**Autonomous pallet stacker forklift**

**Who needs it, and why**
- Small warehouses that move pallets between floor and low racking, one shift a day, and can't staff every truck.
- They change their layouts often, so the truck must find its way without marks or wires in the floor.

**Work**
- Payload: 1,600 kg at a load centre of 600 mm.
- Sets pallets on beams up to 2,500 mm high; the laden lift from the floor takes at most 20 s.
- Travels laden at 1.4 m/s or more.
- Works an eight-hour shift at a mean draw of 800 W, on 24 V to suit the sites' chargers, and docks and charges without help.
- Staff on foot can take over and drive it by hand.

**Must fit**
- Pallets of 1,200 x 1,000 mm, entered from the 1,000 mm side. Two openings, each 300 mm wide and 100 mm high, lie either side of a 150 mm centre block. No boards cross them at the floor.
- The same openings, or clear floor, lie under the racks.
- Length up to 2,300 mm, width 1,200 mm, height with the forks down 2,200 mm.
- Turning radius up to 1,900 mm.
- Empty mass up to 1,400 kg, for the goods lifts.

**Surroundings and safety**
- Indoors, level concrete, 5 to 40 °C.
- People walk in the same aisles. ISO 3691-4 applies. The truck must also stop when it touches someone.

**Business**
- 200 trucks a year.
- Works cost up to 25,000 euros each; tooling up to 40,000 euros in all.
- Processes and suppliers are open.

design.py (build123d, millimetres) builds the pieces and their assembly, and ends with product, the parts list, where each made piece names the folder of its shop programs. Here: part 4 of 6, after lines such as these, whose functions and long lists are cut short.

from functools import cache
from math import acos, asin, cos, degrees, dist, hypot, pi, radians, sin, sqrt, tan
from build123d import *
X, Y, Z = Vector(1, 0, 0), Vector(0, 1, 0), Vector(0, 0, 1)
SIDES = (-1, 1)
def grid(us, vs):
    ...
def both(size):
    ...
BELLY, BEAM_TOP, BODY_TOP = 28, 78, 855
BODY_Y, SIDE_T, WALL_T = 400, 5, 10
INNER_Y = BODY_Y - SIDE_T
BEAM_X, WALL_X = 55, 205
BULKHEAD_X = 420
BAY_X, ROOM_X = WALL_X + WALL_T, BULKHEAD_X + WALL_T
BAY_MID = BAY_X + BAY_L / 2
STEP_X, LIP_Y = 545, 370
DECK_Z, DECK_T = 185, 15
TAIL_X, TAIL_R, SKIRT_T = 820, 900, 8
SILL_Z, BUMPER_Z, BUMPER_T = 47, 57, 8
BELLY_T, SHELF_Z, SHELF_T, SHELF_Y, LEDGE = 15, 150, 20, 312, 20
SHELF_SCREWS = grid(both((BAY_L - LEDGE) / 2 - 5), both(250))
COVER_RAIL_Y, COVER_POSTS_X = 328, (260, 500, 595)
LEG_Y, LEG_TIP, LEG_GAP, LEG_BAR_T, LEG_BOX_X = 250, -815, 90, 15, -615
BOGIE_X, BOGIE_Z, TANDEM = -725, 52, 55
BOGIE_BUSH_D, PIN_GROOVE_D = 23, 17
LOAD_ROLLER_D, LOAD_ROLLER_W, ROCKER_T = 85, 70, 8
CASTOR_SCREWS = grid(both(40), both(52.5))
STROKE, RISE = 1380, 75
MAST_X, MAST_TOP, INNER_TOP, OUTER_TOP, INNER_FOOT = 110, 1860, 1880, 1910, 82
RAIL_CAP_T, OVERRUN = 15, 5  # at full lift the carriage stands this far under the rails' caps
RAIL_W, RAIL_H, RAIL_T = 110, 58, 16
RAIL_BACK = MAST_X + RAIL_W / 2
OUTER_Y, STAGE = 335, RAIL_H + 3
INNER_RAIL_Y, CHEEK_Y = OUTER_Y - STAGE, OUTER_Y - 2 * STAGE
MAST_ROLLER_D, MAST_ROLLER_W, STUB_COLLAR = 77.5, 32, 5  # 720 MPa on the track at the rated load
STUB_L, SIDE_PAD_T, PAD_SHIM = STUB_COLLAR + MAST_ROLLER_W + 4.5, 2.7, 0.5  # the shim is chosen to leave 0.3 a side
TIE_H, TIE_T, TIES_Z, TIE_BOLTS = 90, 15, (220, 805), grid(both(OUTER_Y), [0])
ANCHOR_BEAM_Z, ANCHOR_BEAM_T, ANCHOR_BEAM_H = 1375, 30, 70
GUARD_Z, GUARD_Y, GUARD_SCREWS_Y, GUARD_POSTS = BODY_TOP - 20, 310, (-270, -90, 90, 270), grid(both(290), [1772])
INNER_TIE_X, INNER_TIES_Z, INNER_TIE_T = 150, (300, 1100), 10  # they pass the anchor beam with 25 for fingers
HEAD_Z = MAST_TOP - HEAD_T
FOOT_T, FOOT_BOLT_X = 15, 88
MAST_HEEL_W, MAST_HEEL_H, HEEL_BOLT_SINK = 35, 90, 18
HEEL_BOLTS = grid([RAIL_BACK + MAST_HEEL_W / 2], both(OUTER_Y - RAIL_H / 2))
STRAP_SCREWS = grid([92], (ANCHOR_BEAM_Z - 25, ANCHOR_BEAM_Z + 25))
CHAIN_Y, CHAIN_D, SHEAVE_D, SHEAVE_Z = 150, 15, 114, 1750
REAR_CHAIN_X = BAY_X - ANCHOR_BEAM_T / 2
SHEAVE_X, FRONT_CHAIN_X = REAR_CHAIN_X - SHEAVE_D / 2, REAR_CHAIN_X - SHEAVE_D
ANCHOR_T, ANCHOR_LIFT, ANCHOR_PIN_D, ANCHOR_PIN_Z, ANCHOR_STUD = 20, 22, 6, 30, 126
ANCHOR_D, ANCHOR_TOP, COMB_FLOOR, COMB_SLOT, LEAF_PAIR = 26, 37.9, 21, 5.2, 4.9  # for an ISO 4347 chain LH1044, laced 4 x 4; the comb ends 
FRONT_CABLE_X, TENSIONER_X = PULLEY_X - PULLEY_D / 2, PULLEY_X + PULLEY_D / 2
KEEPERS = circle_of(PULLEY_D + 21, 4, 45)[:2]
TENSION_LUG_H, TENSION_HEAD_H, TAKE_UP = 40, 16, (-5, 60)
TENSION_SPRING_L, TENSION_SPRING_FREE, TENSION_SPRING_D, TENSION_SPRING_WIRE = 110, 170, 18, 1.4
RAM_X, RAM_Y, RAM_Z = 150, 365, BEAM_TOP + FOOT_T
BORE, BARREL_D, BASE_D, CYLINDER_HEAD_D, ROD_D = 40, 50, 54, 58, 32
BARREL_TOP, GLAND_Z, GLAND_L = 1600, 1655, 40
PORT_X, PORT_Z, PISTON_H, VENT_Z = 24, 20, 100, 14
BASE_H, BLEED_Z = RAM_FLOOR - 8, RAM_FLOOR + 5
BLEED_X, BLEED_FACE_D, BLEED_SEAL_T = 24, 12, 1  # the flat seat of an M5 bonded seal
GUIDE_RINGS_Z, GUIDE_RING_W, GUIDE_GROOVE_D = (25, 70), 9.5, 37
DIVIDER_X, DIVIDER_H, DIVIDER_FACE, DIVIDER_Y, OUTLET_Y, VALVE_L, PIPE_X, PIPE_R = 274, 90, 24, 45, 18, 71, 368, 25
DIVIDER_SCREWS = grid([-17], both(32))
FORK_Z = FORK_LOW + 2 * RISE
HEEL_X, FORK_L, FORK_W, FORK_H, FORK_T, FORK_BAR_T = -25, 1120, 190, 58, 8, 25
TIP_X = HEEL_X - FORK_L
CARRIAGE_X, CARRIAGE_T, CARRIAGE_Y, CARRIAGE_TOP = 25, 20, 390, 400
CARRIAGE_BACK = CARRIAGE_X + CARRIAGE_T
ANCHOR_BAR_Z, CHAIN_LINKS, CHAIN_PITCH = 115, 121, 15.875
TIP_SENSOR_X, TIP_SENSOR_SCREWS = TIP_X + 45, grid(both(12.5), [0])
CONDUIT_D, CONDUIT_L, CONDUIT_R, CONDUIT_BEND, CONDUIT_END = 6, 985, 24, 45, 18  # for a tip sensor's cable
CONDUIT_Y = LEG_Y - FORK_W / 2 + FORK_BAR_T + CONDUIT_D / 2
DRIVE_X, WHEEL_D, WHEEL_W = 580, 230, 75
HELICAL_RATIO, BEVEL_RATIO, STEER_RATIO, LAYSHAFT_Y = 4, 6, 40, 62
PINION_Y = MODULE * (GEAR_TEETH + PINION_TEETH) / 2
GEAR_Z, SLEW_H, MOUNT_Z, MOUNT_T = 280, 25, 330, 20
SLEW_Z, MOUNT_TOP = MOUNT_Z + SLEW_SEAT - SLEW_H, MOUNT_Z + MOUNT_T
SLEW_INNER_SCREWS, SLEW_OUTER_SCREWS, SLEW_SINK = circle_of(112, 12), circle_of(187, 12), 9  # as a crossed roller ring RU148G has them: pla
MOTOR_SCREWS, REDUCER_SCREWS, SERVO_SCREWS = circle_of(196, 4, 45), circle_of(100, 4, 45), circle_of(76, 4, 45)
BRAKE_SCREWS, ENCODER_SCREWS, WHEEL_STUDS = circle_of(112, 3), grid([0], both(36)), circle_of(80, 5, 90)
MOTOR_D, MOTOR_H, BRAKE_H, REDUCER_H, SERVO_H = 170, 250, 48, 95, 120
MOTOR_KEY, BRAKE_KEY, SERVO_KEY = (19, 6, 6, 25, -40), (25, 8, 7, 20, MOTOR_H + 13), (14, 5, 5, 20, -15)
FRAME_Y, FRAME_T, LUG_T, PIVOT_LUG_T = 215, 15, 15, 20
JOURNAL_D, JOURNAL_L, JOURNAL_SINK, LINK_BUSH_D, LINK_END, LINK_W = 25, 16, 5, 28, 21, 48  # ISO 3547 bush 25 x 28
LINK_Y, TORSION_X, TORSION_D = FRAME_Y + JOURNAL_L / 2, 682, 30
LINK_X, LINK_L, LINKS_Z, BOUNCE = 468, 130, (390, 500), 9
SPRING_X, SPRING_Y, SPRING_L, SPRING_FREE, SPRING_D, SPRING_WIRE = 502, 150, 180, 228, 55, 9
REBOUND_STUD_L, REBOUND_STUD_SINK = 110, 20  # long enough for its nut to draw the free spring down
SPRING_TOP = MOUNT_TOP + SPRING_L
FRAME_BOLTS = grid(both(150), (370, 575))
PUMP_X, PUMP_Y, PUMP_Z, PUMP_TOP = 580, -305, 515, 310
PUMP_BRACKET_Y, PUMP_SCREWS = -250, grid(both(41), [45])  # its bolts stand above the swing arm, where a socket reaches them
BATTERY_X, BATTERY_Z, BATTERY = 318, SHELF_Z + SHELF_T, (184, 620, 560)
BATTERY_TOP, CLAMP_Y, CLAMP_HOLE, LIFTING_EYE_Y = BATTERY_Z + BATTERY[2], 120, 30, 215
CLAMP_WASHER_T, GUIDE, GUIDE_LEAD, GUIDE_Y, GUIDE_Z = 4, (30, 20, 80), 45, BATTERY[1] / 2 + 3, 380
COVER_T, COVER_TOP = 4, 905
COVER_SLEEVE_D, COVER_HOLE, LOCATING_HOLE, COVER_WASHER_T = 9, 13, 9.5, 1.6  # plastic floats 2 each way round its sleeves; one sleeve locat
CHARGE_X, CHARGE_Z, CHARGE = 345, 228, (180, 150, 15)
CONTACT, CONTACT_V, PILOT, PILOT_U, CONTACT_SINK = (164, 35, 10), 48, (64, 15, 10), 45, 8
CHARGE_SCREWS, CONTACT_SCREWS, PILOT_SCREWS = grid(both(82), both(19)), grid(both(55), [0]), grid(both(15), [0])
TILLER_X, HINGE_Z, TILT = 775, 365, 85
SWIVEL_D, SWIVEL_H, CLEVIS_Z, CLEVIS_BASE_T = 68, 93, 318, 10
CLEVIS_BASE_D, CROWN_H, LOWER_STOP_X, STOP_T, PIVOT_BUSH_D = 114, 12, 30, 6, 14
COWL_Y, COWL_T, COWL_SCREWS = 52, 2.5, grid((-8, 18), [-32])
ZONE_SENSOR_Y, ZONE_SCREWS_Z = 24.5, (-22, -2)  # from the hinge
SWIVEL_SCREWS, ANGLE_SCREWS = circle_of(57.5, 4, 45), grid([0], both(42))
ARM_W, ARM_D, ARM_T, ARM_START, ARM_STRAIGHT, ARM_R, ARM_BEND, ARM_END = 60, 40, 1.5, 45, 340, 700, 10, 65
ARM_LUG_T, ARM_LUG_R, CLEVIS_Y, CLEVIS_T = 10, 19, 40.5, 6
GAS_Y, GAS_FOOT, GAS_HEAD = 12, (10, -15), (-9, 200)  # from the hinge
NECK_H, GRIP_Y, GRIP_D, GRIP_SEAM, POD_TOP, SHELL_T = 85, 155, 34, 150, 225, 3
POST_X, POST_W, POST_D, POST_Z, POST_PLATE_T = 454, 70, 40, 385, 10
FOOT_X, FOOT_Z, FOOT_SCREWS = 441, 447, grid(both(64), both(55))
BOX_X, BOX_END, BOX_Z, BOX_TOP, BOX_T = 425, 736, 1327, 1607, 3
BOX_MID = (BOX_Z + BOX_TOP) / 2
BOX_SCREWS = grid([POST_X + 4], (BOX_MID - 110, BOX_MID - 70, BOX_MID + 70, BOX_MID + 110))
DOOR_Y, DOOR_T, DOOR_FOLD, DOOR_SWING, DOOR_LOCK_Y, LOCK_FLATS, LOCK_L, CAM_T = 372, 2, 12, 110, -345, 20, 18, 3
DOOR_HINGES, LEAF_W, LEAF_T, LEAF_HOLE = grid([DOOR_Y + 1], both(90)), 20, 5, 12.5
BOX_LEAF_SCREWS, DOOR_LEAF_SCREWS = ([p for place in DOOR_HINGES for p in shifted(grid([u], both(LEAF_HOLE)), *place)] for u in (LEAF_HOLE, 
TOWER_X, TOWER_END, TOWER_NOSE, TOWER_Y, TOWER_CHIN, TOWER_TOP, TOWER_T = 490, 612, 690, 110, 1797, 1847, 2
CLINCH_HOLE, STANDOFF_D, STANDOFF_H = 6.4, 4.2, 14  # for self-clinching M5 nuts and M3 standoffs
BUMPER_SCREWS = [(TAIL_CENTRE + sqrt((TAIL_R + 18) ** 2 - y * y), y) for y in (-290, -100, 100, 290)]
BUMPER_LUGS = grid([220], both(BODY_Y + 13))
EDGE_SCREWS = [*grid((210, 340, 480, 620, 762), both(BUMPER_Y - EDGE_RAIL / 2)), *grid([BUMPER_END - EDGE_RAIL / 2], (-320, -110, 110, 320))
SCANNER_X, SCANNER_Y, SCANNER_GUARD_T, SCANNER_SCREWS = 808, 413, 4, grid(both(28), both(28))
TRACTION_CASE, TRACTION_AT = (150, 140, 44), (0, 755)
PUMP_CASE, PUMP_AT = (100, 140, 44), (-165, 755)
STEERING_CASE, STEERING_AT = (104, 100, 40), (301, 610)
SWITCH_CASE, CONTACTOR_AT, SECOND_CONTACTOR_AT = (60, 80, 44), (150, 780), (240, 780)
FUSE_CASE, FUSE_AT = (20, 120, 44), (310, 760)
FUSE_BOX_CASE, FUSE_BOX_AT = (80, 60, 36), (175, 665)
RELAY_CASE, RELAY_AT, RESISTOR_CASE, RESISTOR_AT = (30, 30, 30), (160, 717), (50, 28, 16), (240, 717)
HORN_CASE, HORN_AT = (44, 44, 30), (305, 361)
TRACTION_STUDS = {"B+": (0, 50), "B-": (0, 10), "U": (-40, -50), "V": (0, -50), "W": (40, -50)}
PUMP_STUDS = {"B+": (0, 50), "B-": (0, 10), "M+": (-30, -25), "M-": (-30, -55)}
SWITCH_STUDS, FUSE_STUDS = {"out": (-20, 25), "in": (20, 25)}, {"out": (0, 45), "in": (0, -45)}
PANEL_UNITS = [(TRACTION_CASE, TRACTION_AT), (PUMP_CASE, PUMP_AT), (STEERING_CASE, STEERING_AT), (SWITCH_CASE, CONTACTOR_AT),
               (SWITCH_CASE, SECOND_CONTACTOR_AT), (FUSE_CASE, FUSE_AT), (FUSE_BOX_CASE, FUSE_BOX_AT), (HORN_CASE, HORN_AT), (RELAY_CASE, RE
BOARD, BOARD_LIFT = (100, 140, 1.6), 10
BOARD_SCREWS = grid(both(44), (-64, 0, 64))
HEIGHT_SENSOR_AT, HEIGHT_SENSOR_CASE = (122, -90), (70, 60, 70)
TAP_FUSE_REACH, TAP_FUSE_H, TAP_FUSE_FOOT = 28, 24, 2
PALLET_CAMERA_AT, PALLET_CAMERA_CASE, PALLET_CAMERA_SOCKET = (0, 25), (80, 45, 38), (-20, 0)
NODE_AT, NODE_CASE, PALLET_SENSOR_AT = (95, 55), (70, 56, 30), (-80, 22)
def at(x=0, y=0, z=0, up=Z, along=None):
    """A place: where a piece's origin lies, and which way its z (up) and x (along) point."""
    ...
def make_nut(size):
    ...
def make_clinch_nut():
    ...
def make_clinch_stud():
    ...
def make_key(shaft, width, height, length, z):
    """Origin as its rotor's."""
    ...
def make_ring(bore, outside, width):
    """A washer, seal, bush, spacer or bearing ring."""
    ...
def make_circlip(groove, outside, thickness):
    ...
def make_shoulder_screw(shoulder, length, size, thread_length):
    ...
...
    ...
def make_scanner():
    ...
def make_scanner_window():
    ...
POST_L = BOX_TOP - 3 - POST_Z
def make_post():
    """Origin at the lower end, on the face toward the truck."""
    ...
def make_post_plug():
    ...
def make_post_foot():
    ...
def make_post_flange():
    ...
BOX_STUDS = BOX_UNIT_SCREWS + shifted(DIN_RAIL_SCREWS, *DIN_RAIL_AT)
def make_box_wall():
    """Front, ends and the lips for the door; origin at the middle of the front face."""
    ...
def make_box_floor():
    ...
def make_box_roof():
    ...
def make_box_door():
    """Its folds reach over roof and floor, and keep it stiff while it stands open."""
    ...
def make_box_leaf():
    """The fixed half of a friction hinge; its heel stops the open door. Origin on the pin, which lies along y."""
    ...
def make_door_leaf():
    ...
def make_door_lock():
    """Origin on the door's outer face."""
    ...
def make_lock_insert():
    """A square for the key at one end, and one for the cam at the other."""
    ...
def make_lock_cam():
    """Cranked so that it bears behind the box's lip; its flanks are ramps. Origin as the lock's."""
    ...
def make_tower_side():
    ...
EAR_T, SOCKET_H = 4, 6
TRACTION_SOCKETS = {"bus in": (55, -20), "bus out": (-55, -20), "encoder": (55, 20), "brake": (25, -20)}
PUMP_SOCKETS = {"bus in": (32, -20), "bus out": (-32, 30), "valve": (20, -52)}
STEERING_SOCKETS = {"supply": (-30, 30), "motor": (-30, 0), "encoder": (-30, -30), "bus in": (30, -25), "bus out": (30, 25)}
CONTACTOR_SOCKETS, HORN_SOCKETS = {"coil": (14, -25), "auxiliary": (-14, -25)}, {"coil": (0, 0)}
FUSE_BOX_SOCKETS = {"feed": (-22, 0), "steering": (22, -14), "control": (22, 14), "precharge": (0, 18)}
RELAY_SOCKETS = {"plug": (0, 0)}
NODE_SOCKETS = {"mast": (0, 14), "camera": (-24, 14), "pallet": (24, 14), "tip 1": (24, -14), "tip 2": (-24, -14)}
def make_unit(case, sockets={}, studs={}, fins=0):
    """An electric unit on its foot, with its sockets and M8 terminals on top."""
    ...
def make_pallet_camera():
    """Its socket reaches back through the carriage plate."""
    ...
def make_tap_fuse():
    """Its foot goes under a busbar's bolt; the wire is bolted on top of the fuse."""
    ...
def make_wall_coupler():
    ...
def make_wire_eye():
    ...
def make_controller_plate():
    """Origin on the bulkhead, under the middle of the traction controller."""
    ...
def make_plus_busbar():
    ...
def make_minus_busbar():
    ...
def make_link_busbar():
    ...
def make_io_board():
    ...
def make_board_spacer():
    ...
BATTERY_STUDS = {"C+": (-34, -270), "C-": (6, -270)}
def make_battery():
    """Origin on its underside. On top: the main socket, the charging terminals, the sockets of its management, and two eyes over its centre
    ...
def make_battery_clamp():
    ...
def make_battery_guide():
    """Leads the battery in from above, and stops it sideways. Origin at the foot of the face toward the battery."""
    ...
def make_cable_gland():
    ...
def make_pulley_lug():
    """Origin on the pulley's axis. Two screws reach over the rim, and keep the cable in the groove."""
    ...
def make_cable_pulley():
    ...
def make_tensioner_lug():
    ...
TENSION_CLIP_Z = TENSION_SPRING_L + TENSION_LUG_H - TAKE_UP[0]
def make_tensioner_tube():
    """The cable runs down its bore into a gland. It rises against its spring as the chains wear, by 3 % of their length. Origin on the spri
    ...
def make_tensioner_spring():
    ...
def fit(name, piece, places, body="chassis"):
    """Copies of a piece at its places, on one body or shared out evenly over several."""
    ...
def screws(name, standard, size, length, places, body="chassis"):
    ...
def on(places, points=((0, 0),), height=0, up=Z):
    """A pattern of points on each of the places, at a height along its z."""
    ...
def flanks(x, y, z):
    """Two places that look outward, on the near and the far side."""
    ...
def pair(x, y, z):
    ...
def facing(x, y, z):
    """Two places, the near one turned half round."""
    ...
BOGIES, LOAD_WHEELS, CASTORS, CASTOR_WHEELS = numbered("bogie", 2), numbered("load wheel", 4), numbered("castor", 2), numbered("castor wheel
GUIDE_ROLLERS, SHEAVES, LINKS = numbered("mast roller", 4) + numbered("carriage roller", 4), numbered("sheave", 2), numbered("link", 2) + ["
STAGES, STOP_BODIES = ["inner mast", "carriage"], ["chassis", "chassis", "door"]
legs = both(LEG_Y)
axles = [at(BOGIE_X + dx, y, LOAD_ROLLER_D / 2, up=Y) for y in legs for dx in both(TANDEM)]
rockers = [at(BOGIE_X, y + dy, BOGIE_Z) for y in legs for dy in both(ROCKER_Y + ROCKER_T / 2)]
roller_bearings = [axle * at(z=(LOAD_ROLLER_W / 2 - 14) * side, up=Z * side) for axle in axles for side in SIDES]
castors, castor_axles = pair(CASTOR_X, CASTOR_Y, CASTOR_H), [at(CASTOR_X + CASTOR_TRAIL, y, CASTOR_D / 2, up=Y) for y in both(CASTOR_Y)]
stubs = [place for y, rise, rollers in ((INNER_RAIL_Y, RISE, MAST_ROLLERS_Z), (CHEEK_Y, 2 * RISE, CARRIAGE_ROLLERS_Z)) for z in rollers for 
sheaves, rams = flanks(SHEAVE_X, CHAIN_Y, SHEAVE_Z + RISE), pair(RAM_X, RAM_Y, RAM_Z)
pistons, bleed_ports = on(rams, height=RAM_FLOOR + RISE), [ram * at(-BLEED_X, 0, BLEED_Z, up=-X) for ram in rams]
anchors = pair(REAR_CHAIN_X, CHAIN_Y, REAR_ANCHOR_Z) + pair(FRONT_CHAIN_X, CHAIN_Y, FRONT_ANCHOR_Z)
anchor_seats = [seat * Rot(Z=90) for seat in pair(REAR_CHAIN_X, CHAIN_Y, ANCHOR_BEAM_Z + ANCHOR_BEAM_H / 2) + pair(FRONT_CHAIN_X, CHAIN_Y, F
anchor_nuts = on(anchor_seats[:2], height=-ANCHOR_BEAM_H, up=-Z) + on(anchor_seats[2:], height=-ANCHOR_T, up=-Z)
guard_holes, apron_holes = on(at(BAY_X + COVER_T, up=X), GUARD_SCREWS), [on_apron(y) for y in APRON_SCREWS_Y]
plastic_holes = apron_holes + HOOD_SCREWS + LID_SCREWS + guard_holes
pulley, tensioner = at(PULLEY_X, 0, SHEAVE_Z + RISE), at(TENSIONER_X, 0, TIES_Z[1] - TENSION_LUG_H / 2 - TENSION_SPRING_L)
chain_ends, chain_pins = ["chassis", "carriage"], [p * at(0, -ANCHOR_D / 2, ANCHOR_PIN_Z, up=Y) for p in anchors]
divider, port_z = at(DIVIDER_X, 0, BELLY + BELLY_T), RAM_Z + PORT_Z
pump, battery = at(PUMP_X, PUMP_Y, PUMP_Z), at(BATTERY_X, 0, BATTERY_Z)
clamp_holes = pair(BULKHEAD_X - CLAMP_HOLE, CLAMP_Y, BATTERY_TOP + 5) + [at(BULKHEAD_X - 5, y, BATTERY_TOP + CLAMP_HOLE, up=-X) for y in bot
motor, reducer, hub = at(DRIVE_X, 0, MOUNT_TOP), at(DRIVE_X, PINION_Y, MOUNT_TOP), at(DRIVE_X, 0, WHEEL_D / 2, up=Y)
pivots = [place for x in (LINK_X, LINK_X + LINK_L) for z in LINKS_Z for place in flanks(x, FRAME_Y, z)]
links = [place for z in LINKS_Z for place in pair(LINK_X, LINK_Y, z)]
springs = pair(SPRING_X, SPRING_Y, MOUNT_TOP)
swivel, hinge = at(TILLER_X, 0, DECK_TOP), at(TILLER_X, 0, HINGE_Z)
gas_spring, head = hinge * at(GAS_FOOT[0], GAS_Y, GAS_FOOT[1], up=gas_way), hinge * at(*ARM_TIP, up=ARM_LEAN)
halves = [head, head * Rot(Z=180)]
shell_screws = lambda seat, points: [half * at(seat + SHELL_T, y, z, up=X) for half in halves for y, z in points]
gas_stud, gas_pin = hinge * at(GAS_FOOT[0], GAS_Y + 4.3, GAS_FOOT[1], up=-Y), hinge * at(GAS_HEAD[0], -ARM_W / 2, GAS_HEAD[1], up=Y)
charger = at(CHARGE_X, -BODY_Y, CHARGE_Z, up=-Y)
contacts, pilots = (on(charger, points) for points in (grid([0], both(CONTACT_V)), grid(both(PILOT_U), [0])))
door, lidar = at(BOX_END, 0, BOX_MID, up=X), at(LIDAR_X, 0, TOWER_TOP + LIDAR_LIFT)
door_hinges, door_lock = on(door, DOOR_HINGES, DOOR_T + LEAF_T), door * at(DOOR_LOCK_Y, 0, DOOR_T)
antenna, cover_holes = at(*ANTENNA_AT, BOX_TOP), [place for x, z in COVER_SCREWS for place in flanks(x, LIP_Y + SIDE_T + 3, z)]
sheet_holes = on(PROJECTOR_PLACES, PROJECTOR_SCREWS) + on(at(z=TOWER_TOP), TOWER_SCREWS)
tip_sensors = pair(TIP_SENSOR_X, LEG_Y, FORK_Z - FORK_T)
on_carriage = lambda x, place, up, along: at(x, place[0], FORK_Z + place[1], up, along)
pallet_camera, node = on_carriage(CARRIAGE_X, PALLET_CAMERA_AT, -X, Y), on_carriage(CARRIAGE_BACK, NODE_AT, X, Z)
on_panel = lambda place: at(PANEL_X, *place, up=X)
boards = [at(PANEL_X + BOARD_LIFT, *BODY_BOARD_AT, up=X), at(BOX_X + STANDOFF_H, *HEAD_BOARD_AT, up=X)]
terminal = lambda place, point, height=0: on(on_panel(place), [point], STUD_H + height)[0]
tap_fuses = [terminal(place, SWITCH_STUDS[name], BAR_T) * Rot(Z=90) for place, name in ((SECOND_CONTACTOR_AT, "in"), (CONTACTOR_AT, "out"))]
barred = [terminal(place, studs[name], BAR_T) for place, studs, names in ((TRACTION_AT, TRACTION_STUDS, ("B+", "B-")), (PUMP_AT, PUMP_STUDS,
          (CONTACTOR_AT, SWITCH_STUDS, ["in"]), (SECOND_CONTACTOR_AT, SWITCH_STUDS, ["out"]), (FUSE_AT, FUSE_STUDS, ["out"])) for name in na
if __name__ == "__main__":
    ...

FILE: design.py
    fused = on(tap_fuses, height=TAP_FUSE_FOOT) + on(tap_fuses, [(TAP_FUSE_REACH, 0)], TAP_FUSE_H)
    bare = [*(terminal(TRACTION_AT, TRACTION_STUDS[name]) for name in "UVW"), *(terminal(PUMP_AT, PUMP_STUDS[name]) for name in ("M+", "M-")), terminal(FUSE_AT, FUSE_STUDS["in"]),
            *on(pump, PUMP_MOTOR_STUDS.values(), PUMP_TOP), *on(battery, BATTERY_STUDS.values(), BATTERY[2] + 10)]

    assembly = Compound(children=[
        *fit("Cross beam", make_cross_beam(), at(BEAM_X, 0, BELLY)),  # Cross beam
        *fit("Leg bar", make_leg_bar(), [at(BOGIE_X, y + dy, BOGIE_Z) for y in legs for dy in both((LEG_GAP + LEG_BAR_T) / 2)]),  # Leg bar
        *fit("Leg plate", make_leg_plate(), [at(LEG_BOX_X, y, z) for y in legs for z in (BELLY, BEAM_TOP - WALL_T)]),  # Leg plate
        *fit("Front wall", make_front_wall(), at(WALL_X)),  # Front wall
        *fit("Bulkhead", make_bulkhead(), at(BULKHEAD_X)),  # Bulkhead
        *fit("Belly plate", make_belly_plate(), at(BAY_MID, 0, BELLY)),  # Belly plate
        *fit("Ledge", make_ledge(), [at(BAY_X, 0, SHELF_Z), at(BULKHEAD_X, 0, SHELF_Z, along=-X)]),  # Ledge
        *fit("Battery guide", make_battery_guide(), [place for x in (BAY_X + GUIDE[0] / 2, BULKHEAD_X - GUIDE[0] / 2) for place in facing(x, GUIDE_Y, GUIDE_Z)]),  # Battery guide
        *fit("Near side plate", make_near_side_plate(), at(y=-BODY_Y)),  # Near side plate
        *fit("Far side plate", make_far_side_plate(), at(y=BODY_Y)),  # Far side plate
        *fit("Post pad", make_post_pad(), [at(FOOT_X + u, y, FOOT_Z) for y in both(INNER_Y - 6) for u, _ in FOOT_SCREWS[::2]]),  # Post pad
        *fit("Deck", make_deck(), at(DRIVE_X, 0, DECK_Z)),  # Deck
        *fit("Skirt", make_skirt(), at(TAIL_X - COVER_T, 0, BUMPER_Z)),  # Skirt
        *fit("Sill", make_sill(), at(TAIL_X, 0, SILL_Z)),  # Sill
        *fit("Bumper lug", make_bumper_lug(), facing(BUMPER_LUGS[0][0], BODY_Y, SILL_Z)),  # Bumper lug
        *fit("Pump bracket", make_pump_bracket(), at(PUMP_X, PUMP_BRACKET_Y, PUMP_Z)),  # Pump bracket
        *fit("Cover rail", make_cover_rail(), pair(BAY_X, COVER_RAIL_Y, BODY_TOP)),  # Cover rail
        *fit("Cover post", make_cover_post(), on(HOOD_SCREWS[2:] + LID_SCREWS, height=-COVER_T)),  # Cover post
        *fit("Hood stay", make_hood_stay(), [at(*p.position, along=p.z_axis.direction) for p in on(HOOD_SCREWS[:2], height=-COVER_T)]),  # Hood stay

        *fit("Rocker", make_rocker(), rockers, BOGIES),  # Rocker
        *fit("Rocker bush", make_ring(20.03, BOGIE_BUSH_D + 0.03, ROCKER_T), [p * at(y=-ROCKER_T / 2, up=Y) for p in rockers], BOGIES),  # Rocker bush
        *fit("Roller axle", make_roller_axle(), axles, BOGIES),  # Roller axle
        *fit("Roller bearing inner", make_ring(20, 28.6, 14), roller_bearings, BOGIES),  # Roller bearing inner
        *fit("Roller bearing outer", make_ring(28.7, 47, 14), roller_bearings, LOAD_WHEELS),  # Roller bearing outer
        *fit("Roller shim", make_ring(20.1, 28, 1), on(roller_bearings, height=14), BOGIES),  # Roller shim
        *fit("Load roller", make_load_roller(), axles, LOAD_WHEELS),  # Load roller
        *fit("Bogie pin", make_bogie_pin(), flanks(BOGIE_X, LEG_Y, BOGIE_Z)),  # Bogie pin
        *screws("Bogie set screw", "ISO4026", 6, 16, [at(BOGIE_X, y + dy, BOGIE_Z + PIN_GROOVE_D / 2 + 16) for y in legs for dy in both((LEG_GAP + LEG_BAR_T) / 2)]),  # Bogie set screw
        *fit("Castor shim", make_castor_shim(), castors),  # Castor shim
        *fit("Castor plate", make_castor_plate(), castors),  # Castor plate
        *fit("Castor fork", make_castor_fork(), castors, CASTORS),  # Castor fork
        *fit("Castor wheel", make_castor_wheel(), castor_axles, CASTOR_WHEELS),  # Castor wheel
        *screws("Castor bolt", "ISO4017", 10, 40, on(castors, CASTOR_SCREWS, -8, -Z)),  # Castor bolt

        *fit("Near outer rail", make_near_outer_rail(), facing(MAST_X, OUTER_Y, BEAM_TOP)[0]),  # Near outer rail
        *fit("Far outer rail", make_far_outer_rail(), facing(MAST_X, OUTER_Y, BEAM_TOP)[1]),  # Far outer rail
        *fit("Tie block", make_tie_block(), [place for z in TIES_Z for place in pair(RAIL_BACK, OUTER_Y - RAIL_H / 2, z)]),  # Tie block
        *fit("Mast tie", make_mast_tie(), [at(WALL_X, 0, z) for z in TIES_Z]),  # Mast tie
        *fit("Mast foot", make_mast_foot(), on(rams[0], up=-Z) + on(rams[1], height=-FOOT_T)),  # Mast foot
        *fit("Mast heel", make_mast_heel(), on(at(z=BEAM_TOP), HEEL_BOLTS)),  # Mast heel
        *fit("Beam block", make_beam_block(), pair(RAIL_BACK, OUTER_Y - RAIL_H / 2, ANCHOR_BEAM_Z)),  # Beam block
        *fit("Anchor beam", make_anchor_beam(), at(REAR_CHAIN_X, 0, ANCHOR_BEAM_Z)),  # Anchor beam
        *screws("Mast foot bolt", "ISO4762", 16, 40, pair(FOOT_BOLT_X, RAM_Y, RAM_Z)),  # Mast foot bolt
        *screws("Mast heel bolt", "ISO4762", 16, 55, on(at(z=BELLY + HEEL_BOLT_SINK), HEEL_BOLTS, up=-Z)),  # Mast heel bolt
        *screws("Mast tie bolt", "ISO4017", 12, 25, [at(BAY_X, u, z + v, up=X) for z in TIES_Z for u, v in TIE_BOLTS]),  # Mast tie bolt
        *fit("Guard post", make_guard_post(), on(at(BAY_X, up=X), GUARD_POSTS)),  # Guard post
        *fit("Mast guard", make_mast_guard(), at(BAY_X, 0, GUARD_Z, up=X)),  # Mast guard
        *screws("Guard screw", "ISO7380", 6, 12, on(guard_holes, height=COVER_WASHER_T)),  # Guard screw

        *fit("Tensioner lug", make_tensioner_lug(), on(tensioner, height=TENSION_SPRING_L)),  # Tensioner lug
        *fit("Tensioner tube", make_tensioner_tube(), tensioner, "cable tensioner"),  # Tensioner tube
        *fit("Tensioner spring", make_tensioner_spring(), tensioner, "cable tensioner"),  # Tensioner spring
        *fit("Tensioner circlip", make_circlip(11.5, 16, 1), on(tensioner, height=TENSION_CLIP_Z), "cable tensioner"),  # Tensioner circlip
        *fit("Wall coupler", make_wall_coupler(), [at(WALL_X, *COUPLER_AT, up=-X), at(ROOM_X, *BULKHEAD_COUPLER_AT, up=X)]),  # Wall coupler

        *fit("Inner rail", make_inner_rail(), facing(MAST_X, INNER_RAIL_Y, INNER_FOOT + RISE), "inner mast"),  # Inner rail
        *fit("Rail cap", make_rail_cap(), [at(MAST_X, INNER_RAIL_Y * side, INNER_TOP + RAIL_CAP_T / 2 + RISE, up=Z * side) for side in SIDES], "inner mast"),  # Rail cap
        *fit("Inner tie", make_inner_tie(), [at(INNER_TIE_X, 0, z + RISE) for z in INNER_TIES_Z], "inner mast"),  # Inner tie
        *fit("Head plate", make_head_plate(), at(RAM_X, 0, HEAD_Z + RISE), "inner mast"),  # Head plate
        *fit("Sheave cheek", make_sheave_cheek(), [at(SHEAVE_X, y + dy, SHEAVE_Z + RISE) for y in both(CHAIN_Y) for dy in both(SHEAVE_GAP / 2 + 5)], "inner mast"),  # Sheave cheek
        *fit("Sheave pin", make_sheave_pin(), on(sheaves, height=-SHEAVE_GAP / 2 - 10), "inner mast"),  # Sheave pin
        *fit("Sheave circlip", make_circlip(23.9, 32, 1.2), on(sheaves, height=SHEAVE_GAP / 2 + 10.2), "inner mast"),  # Sheave circlip
        *fit("Sheave spacer", make_sheave_spacer(), [p * at(z=SHEAVE_BEARING_W / 2 * side, up=Z * side) for p in sheaves for side in SIDES], "inner mast"),  # Sheave spacer
        *fit("Sheave bearing inner", make_ring(25, 37, SHEAVE_BEARING_W), on(sheaves, height=-SHEAVE_BEARING_W / 2), "inner mast"),  # Sheave bearing inner
        *fit("Sheave bearing outer", make_ring(37.1, 62, SHEAVE_BEARING_W), on(sheaves, height=-SHEAVE_BEARING_W / 2), SHEAVES),  # Sheave bearing outer
        *fit("Sheave", make_sheave(), sheaves, SHEAVES),  # Sheave
        *fit("Pulley lug", make_pulley_lug(), pulley * at(y=8), "inner mast"),  # Pulley lug
        *fit("Cable pulley", make_cable_pulley(), pulley * at(up=Y), "cable pulley"),  # Cable pulley
        *fit("Pulley screw", make_shoulder_screw(12, 16, 10, 14), pulley * at(y=-8, up=-Y), "inner mast"),  # Pulley screw
        *screws("Keeper screw", "ISO4017", 6, 35, [pulley * at(u, 8 + LUG_T, v, up=Y) for u, v in KEEPERS], "inner mast"),  # Keeper screw
        *fit("Cable gland", make_cable_gland(), [at(FRONT_CABLE_X, 0, FORK_Z + ANCHOR_BAR_Z + ANCHOR_T), tensioner * at(z=-TENSION_HEAD_H, up=-Z)], ["carriage", "cable tensioner"]),  # Cable gland
        *fit("Roller stub", make_roller_stub(), stubs, STAGES),  # Roller stub
        *fit("Mast roller inner", make_ring(35, 47, MAST_ROLLER_W), on(stubs, height=STUB_COLLAR), STAGES),  # Mast roller inner
        *fit("Mast roller", make_ring(47.1, MAST_ROLLER_D, MAST_ROLLER_W), on(stubs, height=STUB_COLLAR), GUIDE_ROLLERS),  # Mast roller
        *fit("Roller circlip", make_circlip(33, 42, 1.5), on(stubs, height=STUB_COLLAR + MAST_ROLLER_W), STAGES),  # Roller circlip
        *fit("Pad shim", make_ring(13, 24, PAD_SHIM), on(stubs, height=STUB_L), STAGES),  # Pad shim
        *fit("Side pad", make_side_pad(), on(stubs, height=STUB_L + PAD_SHIM), STAGES),  # Side pad
        *fit("Chain anchor", make_chain_anchor(), anchors, chain_ends),  # Chain anchor
        *fit("Chain end", make_chain_end(), on(anchors, height=ANCHOR_PIN_Z), chain_ends),  # Chain end
        *fit("Chain pin", make_chain_pin(), chain_pins, chain_ends),  # Chain pin
        *fit("Chain pin clip", make_circlip(4, 9, 0.7), on(chain_pins, height=ANCHOR_D + 0.2), chain_ends),  # Chain pin clip
        *fit("Anchor top nut", make_nut(16), anchor_seats, chain_ends),  # Anchor top nut
        *fit("Anchor nut", make_nut(16), anchor_nuts, chain_ends),  # Anchor nut
        *fit("Anchor lock nut", make_nut(16), on(anchor_nuts, height=14.8), chain_ends),  # Anchor lock nut

        *fit("Cylinder base", make_cylinder_base(), rams),  # Cylinder base
        *fit("Cylinder barrel", make_cylinder_barrel(), on(rams, height=BASE_H)),  # Cylinder barrel
        *fit("Cylinder head", make_cylinder_head(), on(rams, height=BARREL_TOP)),  # Cylinder head
        *fit("Breather", make_breather(), [ram * at(CYLINDER_HEAD_D / 2, 0, BARREL_TOP + VENT_Z, up=X) for ram in rams]),  # Breather
        *fit("Bleed seal", make_ring(5, 9, BLEED_SEAL_T), bleed_ports),  # Bleed seal
        *fit("Bleed screw", make_bleed_screw(), on(bleed_ports, height=BLEED_SEAL_T)),  # Bleed screw
        *fit("Gland", make_gland(), on(rams, height=GLAND_Z)),  # Gland
        *fit("Rod seal", make_ring(ROD_D - 0.6, 38.3, 4.5), on(rams, height=GLAND_Z + 1)),  # Rod seal
        *fit("Rod wiper", make_ring(ROD_D - 0.6, 40.3, 5), on(rams, height=GLAND_Z + 9)),  # Rod wiper
        *fit("Piston", make_piston(), pistons, "inner mast"),  # Piston
        *fit("Piston seal", make_ring(29.6, BORE + 1, 6.5), on(pistons, height=11.5), "inner mast"),  # Piston seal
        *fit("Guide ring", make_circlip(GUIDE_GROOVE_D, BORE - 0.08, GUIDE_RING_W), [p * at(z=z) for p in pistons for z in GUIDE_RINGS_Z], "inner mast"),  # Guide ring
        *fit("Piston washer", make_ring(30.1, 37, 2), on(pistons, height=9), "inner mast"),  # Piston washer
        *fit("Piston circlip", make_circlip(28.6, 36, 1.5), on(pistons, height=7.5), "inner mast"),  # Piston circlip
        *fit("Piston rod", make_piston_rod(), on(pistons, height=PISTON_H), "inner mast"),  # Piston rod
        *screws("Rod screw", "ISO10642", 12, 60, pair(RAM_X, RAM_Y, MAST_TOP + RISE - 0.06), "inner mast"),  # Rod screw
        *fit("Cylinder strap", make_cylinder_strap(), [at(RAM_X, RAM_Y * side, ANCHOR_BEAM_Z, up=Z * side) for side in SIDES]),  # Cylinder strap
        *screws("Strap screw", "ISO7380", 8, 12, [place for x, z in STRAP_SCREWS for place in flanks(x, OUTER_Y + 3, z)]),  # Strap screw
        *fit("Burst valve", make_union(VALVE_L), [at(RAM_X + PORT_X, y, port_z, up=X) for y in both(RAM_Y)]),  # Burst valve
        *fit("Pipe", make_pipe(), [at(RAM_X + PORT_X + VALVE_L - 12, RAM_Y * side, port_z, up=-Z * side) for side in SIDES]),  # Pipe
        *fit("Divider", make_divider(), divider),  # Divider
        *fit("Pipe union", make_union(UNION_L), [at(DIVIDER_X + DIVIDER_FACE, y, port_z, up=X) for y in both(OUTLET_Y)]),  # Pipe union
        *fit("Hose adapter", make_hose_adapter(), at(DIVIDER_X, -DIVIDER_Y, port_z, up=-Y)),  # Hose adapter
        *fit("Pressure switch", make_pressure_switch(), at(DIVIDER_X, DIVIDER_Y, port_z, up=Y)),  # Pressure switch
        *screws("Divider screw", "ISO4762", 8, 100, on(divider, DIVIDER_SCREWS, DIVIDER_H)),  # Divider screw
        *fit("Pump block", make_pump_block(), pump),  # Pump block
        *fit("Pump motor", make_pump_motor(), pump),  # Pump motor
        *screws("Pump motor screw", "ISO4762", 6, 20, on(pump, PUMP_MOTOR_SCREWS, 80)),  # Pump motor screw
        *fit("Oil tank", make_oil_tank(), pump),  # Oil tank
        *screws("Pump bolt", "ISO4017", 10, 20, [at(PUMP_X + u, PUMP_BRACKET_Y + 6, PUMP_Z + v, up=Y) for u, v in PUMP_SCREWS]),  # Pump bolt

        *fit("Carriage plate", make_carriage_plate(), at(CARRIAGE_X, 0, FORK_Z), "carriage"),  # Carriage plate
        *fit("Carriage cheek", make_carriage_cheek(), pair(MAST_X, CHEEK_Y - CARRIAGE_T / 2, FORK_Z), "carriage"),  # Carriage cheek
        *fit("Anchor bar", make_anchor_bar(), at(MAST_X, 0, FORK_Z + ANCHOR_BAR_Z), "carriage"),  # Anchor bar
        *fit("Fork bar", make_fork_bar(), [at(HEEL_X, y + dy, FORK_Z) for y in legs for dy in both((FORK_W - FORK_BAR_T) / 2)], "carriage"),  # Fork bar
        *fit("Fork deck", make_fork_deck(), pair(HEEL_X, LEG_Y, FORK_Z), "carriage"),  # Fork deck
        *fit("Fork nose", make_fork_nose(), pair(TIP_X, LEG_Y, FORK_Z), "carriage"),  # Fork nose
        *fit("Fork conduit", make_fork_conduit(), pair(CARRIAGE_X, CONDUIT_Y, FORK_Z - FORK_T - CONDUIT_D / 2), "carriage"),  # Fork conduit
        *fit("Fork tip sensor", make_tip_sensor(), tip_sensors, "carriage"),  # Fork tip sensor
        *screws("Tip sensor screw", "ISO4762", 4, 30, on(tip_sensors, TIP_SENSOR_SCREWS, -26, -Z), "carriage"),  # Tip sensor screw
        *fit("Pallet camera", make_pallet_camera(), pallet_camera, "carriage"),  # Pallet camera
        *fit("Pallet sensor", make_pallet_sensor(), on_carriage(CARRIAGE_BACK, PALLET_SENSOR_AT, X, Y), "carriage"),  # Pallet sensor
        *fit("Carriage node", make_unit(NODE_CASE, NODE_SOCKETS), node, "carriage"),  # Carriage node
        *screws("Carriage unit screw", "ISO4762", 5, 12, on(pallet_camera, ears(PALLET_CAMERA_CASE), EAR_T) + on(node, ears(NODE_CASE), EAR_T), "carriage"),  # Carriage unit screw
        *fit("Wire eye", make_wire_eye(), at(*HEIGHT_SENSOR_AT, FORK_Z + ANCHOR_BAR_Z, up=-Z), "carriage"),  # Wire eye
        *fit("Height encoder", make_unit(HEIGHT_SENSOR_CASE), at(*HEIGHT_SENSOR_AT, BEAM_TOP, along=Y)),  # Height encoder
        *screws("Sensor screw", "ISO4762", 5, 12, on(at(z=BEAM_TOP + EAR_T), BEAM_SCREWS)),  # Sensor screw

        *fit("Drive frame", make_drive_frame(), at(ROOM_X, 0, MOUNT_TOP - 5)),  # Drive frame
        *fit("Near frame lug", make_near_frame_lug(), at(LINK_X, PIVOT_LUG_T / 2 - FRAME_Y, LINKS_Z[0])),  # Near frame lug
        *fit("Far frame lug", make_far_frame_lug(), at(LINK_X, FRAME_Y - PIVOT_LUG_T / 2, LINKS_Z[0])),  # Far frame lug
        *fit("Spring shelf", make_spring_shelf(), at(SPRING_X, 0, SPRING_TOP)),  # Spring shelf
        *screws("Drive bolt", "ISO4017", 12, 25, [at(BULKHEAD_X, y, z, up=-X) for y, z in FRAME_BOLTS]),  # Drive bolt
        *fit("Link", make_link(), links[:2], LINKS[:2]),  # Link
        *fit("Swing arm", make_swing_arm(), links[2:], "swing arm"),  # Swing arm
        *fit("Torsion bar", make_torsion_bar(), at(TORSION_X, 0, LINKS_Z[1]), "swing arm"),  # Torsion bar
        *fit("Link bush", make_ring(JOURNAL_D + 0.04, LINK_BUSH_D + 0.03, LUG_T), [p * at(x, -LUG_T / 2, up=Y) for p in links for x in (0, LINK_L)], LINKS),  # Link bush
        *fit("Link pivot screw", make_link_pivot_screw(), on(pivots, height=JOURNAL_L), ["chassis", "drive mount"]),  # Link pivot screw
        *fit("Drive plate", make_drive_plate(), at(DRIVE_X, 0, MOUNT_Z), "drive mount"),  # Drive plate
        *fit("Drive cheek", make_drive_cheek(), facing(LINK_X + LINK_L, FRAME_Y - PIVOT_LUG_T / 2, LINKS_Z[0]), "drive mount"),  # Drive cheek
        *fit("Spring post", make_spring_post(), springs, "drive mount"),  # Spring post
        *fit("Drive spring", make_drive_spring(), springs, "drive mount"),  # Drive spring
        *fit("Rebound sleeve", make_ring(10.2, 13, 31), on(springs, height=SPRING_POST_H), "drive mount"),  # Rebound sleeve
        *fit("Rebound washer", make_ring(10.5, 20, 2), on(springs, height=SPRING_POST_H + 31), "drive mount"),  # Rebound washer
        *fit("Rebound stud", make_rebound_stud(), on(springs, height=SPRING_POST_H - REBOUND_STUD_SINK), "drive mount"),  # Rebound stud
        *fit("Rebound nut", make_nut(10), on(springs, height=SPRING_POST_H + 33), "drive mount"),  # Rebound nut
        *fit("Slewing outer ring", make_slewing_outer_ring(), at(DRIVE_X, 0, SLEW_Z), "drive mount"),  # Slewing outer ring
        *screws("Slewing screw", "ISO4762", 8, 30, on(at(DRIVE_X, 0, SLEW_Z), SLEW_OUTER_SCREWS, SLEW_SINK, -Z), "drive mount"),  # Slewing screw
        *fit("Slewing inner ring", make_slewing_inner_ring(), at(DRIVE_X, 0, SLEW_Z), "steered gearbox"),  # Slewing inner ring
        *fit("Steering gear", make_steering_gear(), at(DRIVE_X, 0, GEAR_Z, along=Y), "steered gearbox"),  # Steering gear
        *screws("Gearbox screw", "ISO4762", 8, 60, on(at(DRIVE_X, 0, SLEW_Z + SLEW_H - SLEW_SINK), SLEW_INNER_SCREWS), "steered gearbox"),  # Gearbox screw
        *fit("Gearbox housing", make_gearbox_housing(), at(DRIVE_X, 0, WHEEL_D / 2), "steered gearbox"),  # Gearbox housing
        *fit("Gearbox input", make_gearbox_input(), at(DRIVE_X, 0, WHEEL_D / 2), "traction rotor"),  # Gearbox input
        *fit("Gearbox layshaft", make_gearbox_layshaft(), at(DRIVE_X, LAYSHAFT_Y, WHEEL_D / 2), "layshaft"),  # Gearbox layshaft
        *fit("Gearbox output", make_gearbox_output(), hub, "drive wheel"),  # Gearbox output
        *fit("Drive wheel", make_drive_wheel(), hub, "drive wheel"),  # Drive wheel
        *fit("Wheel nut", make_nut(12), on(hub, WHEEL_STUDS, -2, -Z), "drive wheel"),  # Wheel nut
        *fit("Traction stator", make_traction_stator(), motor, "drive mount"),  # Traction stator
        *fit("Traction rotor", make_traction_rotor(), motor, "traction rotor"),  # Traction rotor
        *fit("Motor key", make_key(*MOTOR_KEY), motor, "traction rotor"),  # Motor key
        *fit("Brake key", make_key(*BRAKE_KEY), motor, "traction rotor"),  # Brake key
        *screws("Motor screw", "ISO4762", 8, 25, on(motor, MOTOR_SCREWS, 12), "drive mount"),  # Motor screw
        *screws("Motor terminal bolt", "ISO4017", 8, 16, on(motor, MOTOR_STUDS.values(), MOTOR_H), "drive mount"),  # Motor terminal bolt
        *fit("Traction brake", make_brake(), on(motor, height=MOTOR_H), "drive mount"),  # Traction brake
        *fit("Brake disc", make_brake_disc(), on(motor, height=MOTOR_H), "traction rotor"),  # Brake disc
        *screws("Brake screw", "ISO4762", 6, 60, on(motor, BRAKE_SCREWS, MOTOR_H + BRAKE_H), "drive mount"),  # Brake screw
        *fit("Traction encoder", make_traction_encoder(), on(motor, height=MOTOR_H + BRAKE_H), "drive mount"),  # Traction encoder
        *screws("Encoder screw", "ISO4762", 4, 10, on(motor, ENCODER_SCREWS, MOTOR_H + BRAKE_H + 3), "drive mount"),  # Encoder screw
        *fit("Steering reducer", make_steering_reducer(), reducer, "drive mount"),  # Steering reducer
        *fit("Reducer input", make_reducer_input(), reducer, "steering rotor"),  # Reducer input
        *fit("Reducer output", make_reducer_output(), reducer, "steering pinion"),  # Reducer output
        *screws("Reducer screw", "ISO4762", 6, 25, on(reducer, REDUCER_SCREWS, 10), "drive mount"),  # Reducer screw
        *fit("Steering stator", make_steering_motor(), on(reducer, height=REDUCER_H), "drive mount"),  # Steering stator
        *fit("Steering rotor", make_steering_rotor(), on(reducer, height=REDUCER_H), "steering rotor"),  # Steering rotor
        *fit("Servo key", make_key(*SERVO_KEY), on(reducer, height=REDUCER_H), "steering rotor"),  # Servo key
        *screws("Servo screw", "ISO4762", 5, 16, on(reducer, SERVO_SCREWS, REDUCER_H + 8), "drive mount"),  # Servo screw
        *fit("Steering pinion", make_steering_pinion(), at(DRIVE_X, PINION_Y, PINION_Z), "steering pinion"),  # Steering pinion
        *fit("Pinion washer", make_ring(6.4, 30, 2), at(DRIVE_X, PINION_Y, PINION_Z, up=-Z), "steering pinion"),  # Pinion washer
        *screws("Pinion screw", "ISO4017", 6, 16, at(DRIVE_X, PINION_Y, PINION_Z - 2, up=-Z), "steering pinion"),  # Pinion screw

        *fit("Swivel housing", make_swivel_housing(), swivel),  # Swivel housing
        *screws("Swivel screw", "ISO4762", 5, 25, on(swivel, SWIVEL_SCREWS, -DECK_T, -Z)),  # Swivel screw
        *fit("Swivel bearing outer", make_ring(32.1, 47, 12), on(swivel, height=12, up=-Z) + on(swivel, height=SWIVEL_H - 12)),  # Swivel bearing outer
        *fit("Swivel bearing inner", make_ring(25, 32, 12), on(swivel, height=12, up=-Z) + on(swivel, height=SWIVEL_H - 12), "tiller clevis"),  # Swivel bearing inner
        *fit("Friction ring", make_ring(24.6, 42.3, 10), on(swivel, height=20)),  # Friction ring
        *fit("Spindle", make_spindle(), swivel, "tiller clevis"),  # Spindle
        *fit("Clevis base", make_clevis_base(), at(TILLER_X, 0, CLEVIS_Z), "tiller clevis"),  # Clevis base
        *fit("Swivel dog", make_swivel_dog(), at(TILLER_X, 0, CLEVIS_Z - CLEVIS_BASE_T, up=-Z), "tiller clevis"),  # Swivel dog
        *fit("Spindle circlip", make_circlip(23.9, 31.5, 1.2), on(swivel, up=-Z), "tiller clevis"),  # Spindle circlip
        *fit("Tiller angle encoder", make_tiller_sensor(), on(swivel, height=-DECK_T, up=-Z)),  # Tiller angle encoder
        *screws("Angle encoder screw", "ISO4762", 4, 20, on(swivel, ANGLE_SCREWS, -DECK_T - 11, -Z)),  # Angle encoder screw
        *fit("Clevis cheek", make_clevis_cheek(), pair(TILLER_X, CLEVIS_Y + CLEVIS_T / 2, HINGE_Z), "tiller clevis"),  # Clevis cheek
        *fit("Pivot bush", make_ring(12, PIVOT_BUSH_D + 0.03, CLEVIS_T), flanks(TILLER_X, CLEVIS_Y, HINGE_Z), "tiller clevis"),  # Pivot bush
        *fit("Tiller cowl", make_tiller_cowl(), hinge, "tiller clevis"),  # Tiller cowl
        *screws("Cowl screw", "ISO7380", 4, 10, [place for u, v in COWL_SCREWS for place in flanks(TILLER_X + u, COWL_Y, HINGE_Z + v)], "tiller clevis"),  # Cowl screw
        *fit("Upper stop", make_upper_stop(), hinge * at(-ARM_D / 2), "tiller clevis"),  # Upper stop
        *fit("Lower stop", make_lower_stop(), hinge * at(LOWER_STOP_X), "tiller clevis"),  # Lower stop
        *fit("Drive zone sensor", make_zone_sensor(), pair(TILLER_X + LOWER_STOP_X, ZONE_SENSOR_Y, HINGE_Z), "tiller clevis"),  # Drive zone sensor
        *screws("Zone sensor screw", "ISO4762", 3, 10, on(hinge * at(LOWER_STOP_X + STOP_T, up=X), grid(both(ZONE_SENSOR_Y), ZONE_SCREWS_Z)), "tiller clevis"),  # Zone sensor screw
        *fit("Spring lug", make_spring_lug(), at(*gas_stud.position), "tiller clevis"),  # Spring lug
        *fit("Spring stud", make_spring_stud(), gas_stud, "tiller clevis"),  # Spring stud
        *fit("Tiller arm", make_tiller_arm(), hinge, "tiller"),  # Tiller arm
        *fit("Arm lug", make_arm_lug(), pair(TILLER_X, (ARM_W + ARM_LUG_T) / 2, HINGE_Z), "tiller"),  # Arm lug
        *fit("Long pin sleeve", make_long_pin_sleeve(), gas_pin, "tiller"),  # Long pin sleeve
        *fit("Short pin sleeve", make_short_pin_sleeve(), on(gas_pin, height=ARM_W, up=-Z), "tiller"),  # Short pin sleeve
        *fit("Arm plug", make_arm_plug(), hinge * at(-ARM_D / 2, GAS_Y, GAS_HEAD[1], up=-X), "tiller"),  # Arm plug
        *fit("Tiller pivot screw", make_shoulder_screw(12, 8, 10, ARM_LUG_T), flanks(TILLER_X, ARM_W / 2 + ARM_LUG_T + 8, HINGE_Z), "tiller"),  # Tiller pivot screw
        *fit("Spring pin", make_spring_pin(), gas_pin, "tiller"),  # Spring pin
        *fit("Spring clip", make_circlip(6, 12, 0.7), on(gas_stud, height=8.7) + on(gas_pin, height=ARM_W + 0.2), ["tiller clevis", "tiller"]),  # Spring clip
        *fit("Gas spring rod", make_gas_spring_rod(), gas_spring, "gas spring rod"),  # Gas spring rod
        *fit("Gas spring tube", make_gas_spring_tube(), gas_spring, "gas spring tube"),  # Gas spring tube
        *fit("Tiller neck", make_tiller_neck(), halves, "tiller"),  # Tiller neck
        *screws("Neck screw", "TAPPING", 4.8, 13, shell_screws(ARM_D / 2, NECK_SCREWS) + shell_screws(0, [HORN_SCREW]), "tiller"),  # Neck screw
        *fit("Tiller head", make_tiller_head(), halves, "tiller"),  # Tiller head
        *screws("Head screw", "TAPPING", 4.8, 13, shell_screws(ARM_D / 2, POD_SCREWS) + shell_screws(0, [GRIP_SCREW]), "tiller"),  # Head screw
        *fit("Tiller switches", make_tiller_switches(), head, "tiller"),  # Tiller switches
        *fit("Belly switch", make_belly_switch(), on(head, height=POD_TOP + 24), "tiller"),  # Belly switch
        *fit("Thumbwheel", make_thumbwheel(), on(head, grid([4], both(53)), POD_TOP + 16), "tiller"),  # Thumbwheel
        *screws("Switch screw", "ISO7380", 5, 12, shell_screws(MODULE_X, MODULE_SCREWS), "tiller"),  # Switch screw

        *fit("Battery shelf", make_battery_shelf(), at(BAY_MID, 0, BATTERY_Z)),  # Battery shelf
        *screws("Shelf screw", "ISO10642", 8, 35, on(at(BAY_MID, 0, BATTERY_Z - 0.04), SHELF_SCREWS)),  # Shelf screw
        *fit("Battery", make_battery(), battery),  # Battery
        *fit("Battery clamp", make_battery_clamp(), [at(BULKHEAD_X, y, BATTERY_TOP, along=-X) for y in both(CLAMP_Y)]),  # Battery clamp
        *fit("Clamp washer", make_ring(8.4, 21, CLAMP_WASHER_T), clamp_holes),  # Clamp washer
        *screws("Clamp bolt", "ISO4017", 8, 18, on(clamp_holes, height=CLAMP_WASHER_T)),  # Clamp bolt
        *fit("Charging block", make_charging_block(), charger),  # Charging block
        *fit("Charging contact", make_charging_contact(), on(contacts, height=CHARGE[2] - CONTACT_SINK)),  # Charging contact
        *fit("Pilot contact", make_pilot_contact(), on(pilots, height=CHARGE[2] - CONTACT_SINK)),  # Pilot contact
        *fit("Contact sleeve", make_ring(8.4, 14, CHARGE[2] - CONTACT_SINK), on(contacts, CONTACT_SCREWS)),  # Contact sleeve
        *fit("Contact washer", make_ring(8.4, 16, 1.6), on(contacts, CONTACT_SCREWS, up=-Z)),  # Contact washer
        *screws("Contact bolt", "ISO4017", 8, 18, on(contacts, CONTACT_SCREWS, -1.6, -Z)),  # Contact bolt
        *screws("Pilot screw", "ISO4762", 4, 14, on(pilots, PILOT_SCREWS, up=-Z)),  # Pilot screw
        *screws("Charging block screw", "ISO4762", 5, 12, on(charger, CHARGE_SCREWS, CHARGE[2] - CONTACT_SINK)),  # Charging block screw
        *fit("Controller plate", make_controller_plate(), at(ROOM_X, *TRACTION_AT, up=X)),  # Controller plate
        *screws("Plate screw", "ISO7380", 6, 16, [on_panel(point) for point in PANEL_SCREWS]),  # Plate screw
        *fit("Traction controller", make_unit(TRACTION_CASE, TRACTION_SOCKETS, TRACTION_STUDS), on_panel(TRACTION_AT)),  # Traction controller

        *fit("Pump controller", make_unit(PUMP_CASE, PUMP_SOCKETS, PUMP_STUDS), on_panel(PUMP_AT)),  # Pump controller
        *fit("Steering controller", make_unit(STEERING_CASE, STEERING_SOCKETS), on_panel(STEERING_AT)),  # Steering controller
        *fit("Main contactor", make_unit(SWITCH_CASE, CONTACTOR_SOCKETS, SWITCH_STUDS), [on_panel(CONTACTOR_AT), on_panel(SECOND_CONTACTOR_AT)]),  # Main contactor
        *fit("Main fuse", make_unit(FUSE_CASE, studs=FUSE_STUDS), on_panel(FUSE_AT)),  # Main fuse
        *fit("Fuse box", make_unit(FUSE_BOX_CASE, FUSE_BOX_SOCKETS), on_panel(FUSE_BOX_AT)),  # Fuse box
        *fit("Precharge relay", make_unit(RELAY_CASE, RELAY_SOCKETS), on_panel(RELAY_AT)),  # Precharge relay
        *fit("Precharge resistor", make_unit(RESISTOR_CASE), on_panel(RESISTOR_AT)),  # Precharge resistor
        *fit("Horn", make_unit(HORN_CASE, HORN_SOCKETS), on_panel(HORN_AT)),  # Horn
        *screws("Unit screw", "ISO7380", 5, 10, [place for case, where in PANEL_UNITS for place in on(on_panel(where), ears(case), EAR_T)]),  # Unit screw
        *fit("Plus busbar", make_plus_busbar(), terminal(TRACTION_AT, TRACTION_STUDS["B+"])),  # Plus busbar
        *fit("Minus busbar", make_minus_busbar(), terminal(TRACTION_AT, TRACTION_STUDS["B-"])),  # Minus busbar
        *fit("Link busbar", make_link_busbar(), [terminal(place, SWITCH_STUDS["in"]) for place in (CONTACTOR_AT, SECOND_CONTACTOR_AT)]),  # Link busbar
        *fit("Tap fuse", make_tap_fuse(), tap_fuses),  # Tap fuse
        *screws("Terminal bolt", "ISO4017", 8, 16, barred + fused + bare),  # Terminal bolt
        *fit("Board spacer", make_board_spacer(), on(boards[0], BOARD_SCREWS, -BOARD_LIFT)),  # Board spacer
        *fit("IO board", make_io_board(), boards),  # IO board
        *screws("Board screw", "ISO4762", 3, 6, on(boards, BOARD_SCREWS, BOARD[2])),  # Board screw

        *fit("Hood", make_hood(), HOOD_PLACE),  # Hood
        *fit("Lid", make_lid(), LID_PLACE),  # Lid
        *fit("Apron", make_apron(), APRON_PLACE),  # Apron
        *screws("Cover screw", "ISO7380", 6, 16, on(HOOD_SCREWS + LID_SCREWS, height=COVER_WASHER_T)),  # Cover screw
        *screws("Apron screw", "ISO7380", 6, 16, on(apron_holes, height=COVER_WASHER_T)),  # Apron screw
        *fit("Cover sleeve", make_ring(6.1, COVER_SLEEVE_D, COVER_T), on(plastic_holes, height=-COVER_T)),  # Cover sleeve
        *fit("Cover washer", make_ring(6.4, 18, COVER_WASHER_T), plastic_holes),  # Cover washer
        *fit("Side cover", make_side_cover(), pair(0, LIP_Y + SIDE_T + 1.5, 0)),  # Side cover
        *fit("Side cover washer", make_ring(5.3, 15, 2), cover_holes),  # Side cover washer
        *screws("Side cover screw", "ISO7380", 5, 10, on(cover_holes, height=2)),  # Side cover screw
        *fit("Bumper plate", make_bumper_plate(), at(TAIL_X, 0, BUMPER_Z)),  # Bumper plate
        *screws("Bumper screw", "ISO7380", 8, 16, on(at(z=BUMPER_Z + BUMPER_T), BUMPER_SCREWS + BUMPER_LUGS)),  # Bumper screw
        *fit("Safety edge", make_safety_edge(), at(TAIL_X, 0, BUMPER_Z)),  # Safety edge
        *screws("Edge screw", "ISO7380", 5, 16, on(at(z=BUMPER_Z + BUMPER_T), EDGE_SCREWS)),  # Edge screw
        *fit("Scanner guard", make_scanner_guard(), SCANNERS),  # Scanner guard
        *fit("Safety scanner", make_scanner(), on(SCANNERS, height=SCANNER_GUARD_T)),  # Safety scanner
        *fit("Scanner window", make_scanner_window(), on(SCANNERS, height=SCANNER_GUARD_T)),  # Scanner window
        *fit("Scanner display", make_scanner_display(), on(SCANNERS, height=SCANNER_GUARD_T)),  # Scanner display
        *screws("Scanner screw", "ISO4762", 5, 20, on(SCANNERS, SCANNER_SCREWS, -BUMPER_T, -Z)),  # Scanner screw

        *fit("Post", make_post(), facing(POST_X, BODY_Y + POST_PLATE_T, POST_Z)),  # Post
        *fit("Post foot", make_post_foot(), pair(FOOT_X, BODY_Y + POST_PLATE_T / 2, FOOT_Z)),  # Post foot
        *fit("Post flange", make_post_flange(), pair(POST_X, BODY_Y + POST_PLATE_T / 2, BOX_MID)),  # Post flange
        *fit("Post plug", make_post_plug(), [at(POST_X, y, z, up=up) for y in both(BODY_Y + POST_PLATE_T + POST_D / 2) for z, up in ((POST_Z, -Z), (POST_Z + POST_L, Z))]),  # Post plug
        *screws("Post screw", "ISO7380", 10, 25, [place for u, v in FOOT_SCREWS for place in flanks(FOOT_X + u, BODY_Y + POST_PLATE_T, FOOT_Z + v)]),  # Post screw
        *fit("Box wall", make_box_wall(), at(BOX_X, 0, BOX_MID)),  # Box wall
        *fit("Box floor", make_box_floor(), at(BOX_X, 0, BOX_Z)),  # Box floor
        *fit("Box roof", make_box_roof(), at(BOX_X, 0, BOX_TOP - BOX_T)),  # Box roof
        *screws("Box screw", "ISO7380", 8, 12, [at(x, (BODY_Y - BOX_T) * side, z, up=-Y * side) for side in SIDES for x, z in BOX_SCREWS]),  # Box screw
        *fit("Clinch nut", make_clinch_nut(), on(sheet_holes, height=-BOX_T, up=-Z)),  # Clinch nut
        *fit("Clinch stud", make_clinch_stud(), on(at(BOX_X, up=X), BOX_STUDS)),  # Clinch stud
        *fit("Standoff", make_ring(3, STANDOFF_D, STANDOFF_H), on(boards[1], BOARD_SCREWS, -STANDOFF_H)),  # Standoff
        *fit("Box door", make_box_door(), door, "door"),  # Box door
        *fit("Hinge nut", make_clinch_nut(), on(door, BOX_LEAF_SCREWS, -BOX_T, -Z) + on(door, DOOR_LEAF_SCREWS, up=-Z), ["chassis", "door"]),  # Hinge nut
        *fit("Box leaf", make_box_leaf(), door_hinges),  # Box leaf
        *fit("Door leaf", make_door_leaf(), door_hinges, "door"),  # Door leaf
        *screws("Hinge screw", "ISO7380", 5, 12, on(door, BOX_LEAF_SCREWS + DOOR_LEAF_SCREWS, DOOR_T + LEAF_T), ["chassis", "door"]),  # Hinge screw
        *fit("Door lock", make_door_lock(), door_lock, "door"),  # Door lock
        *fit("Lock insert", make_lock_insert(), door_lock, "lock cam"),  # Lock insert
        *fit("Lock cam", make_lock_cam(), door_lock * Rot(Z=180), "lock cam"),  # Lock cam
        *screws("Cam screw", "ISO7380", 5, 8, on(door_lock, height=-LOCK_L - 0.1 - CAM_T, up=-Z), "lock cam"),  # Cam screw
        *fit("Tower side", make_tower_side(), pair(TOWER_X, TOWER_Y - TOWER_T / 2, BOX_TOP)),  # Tower side
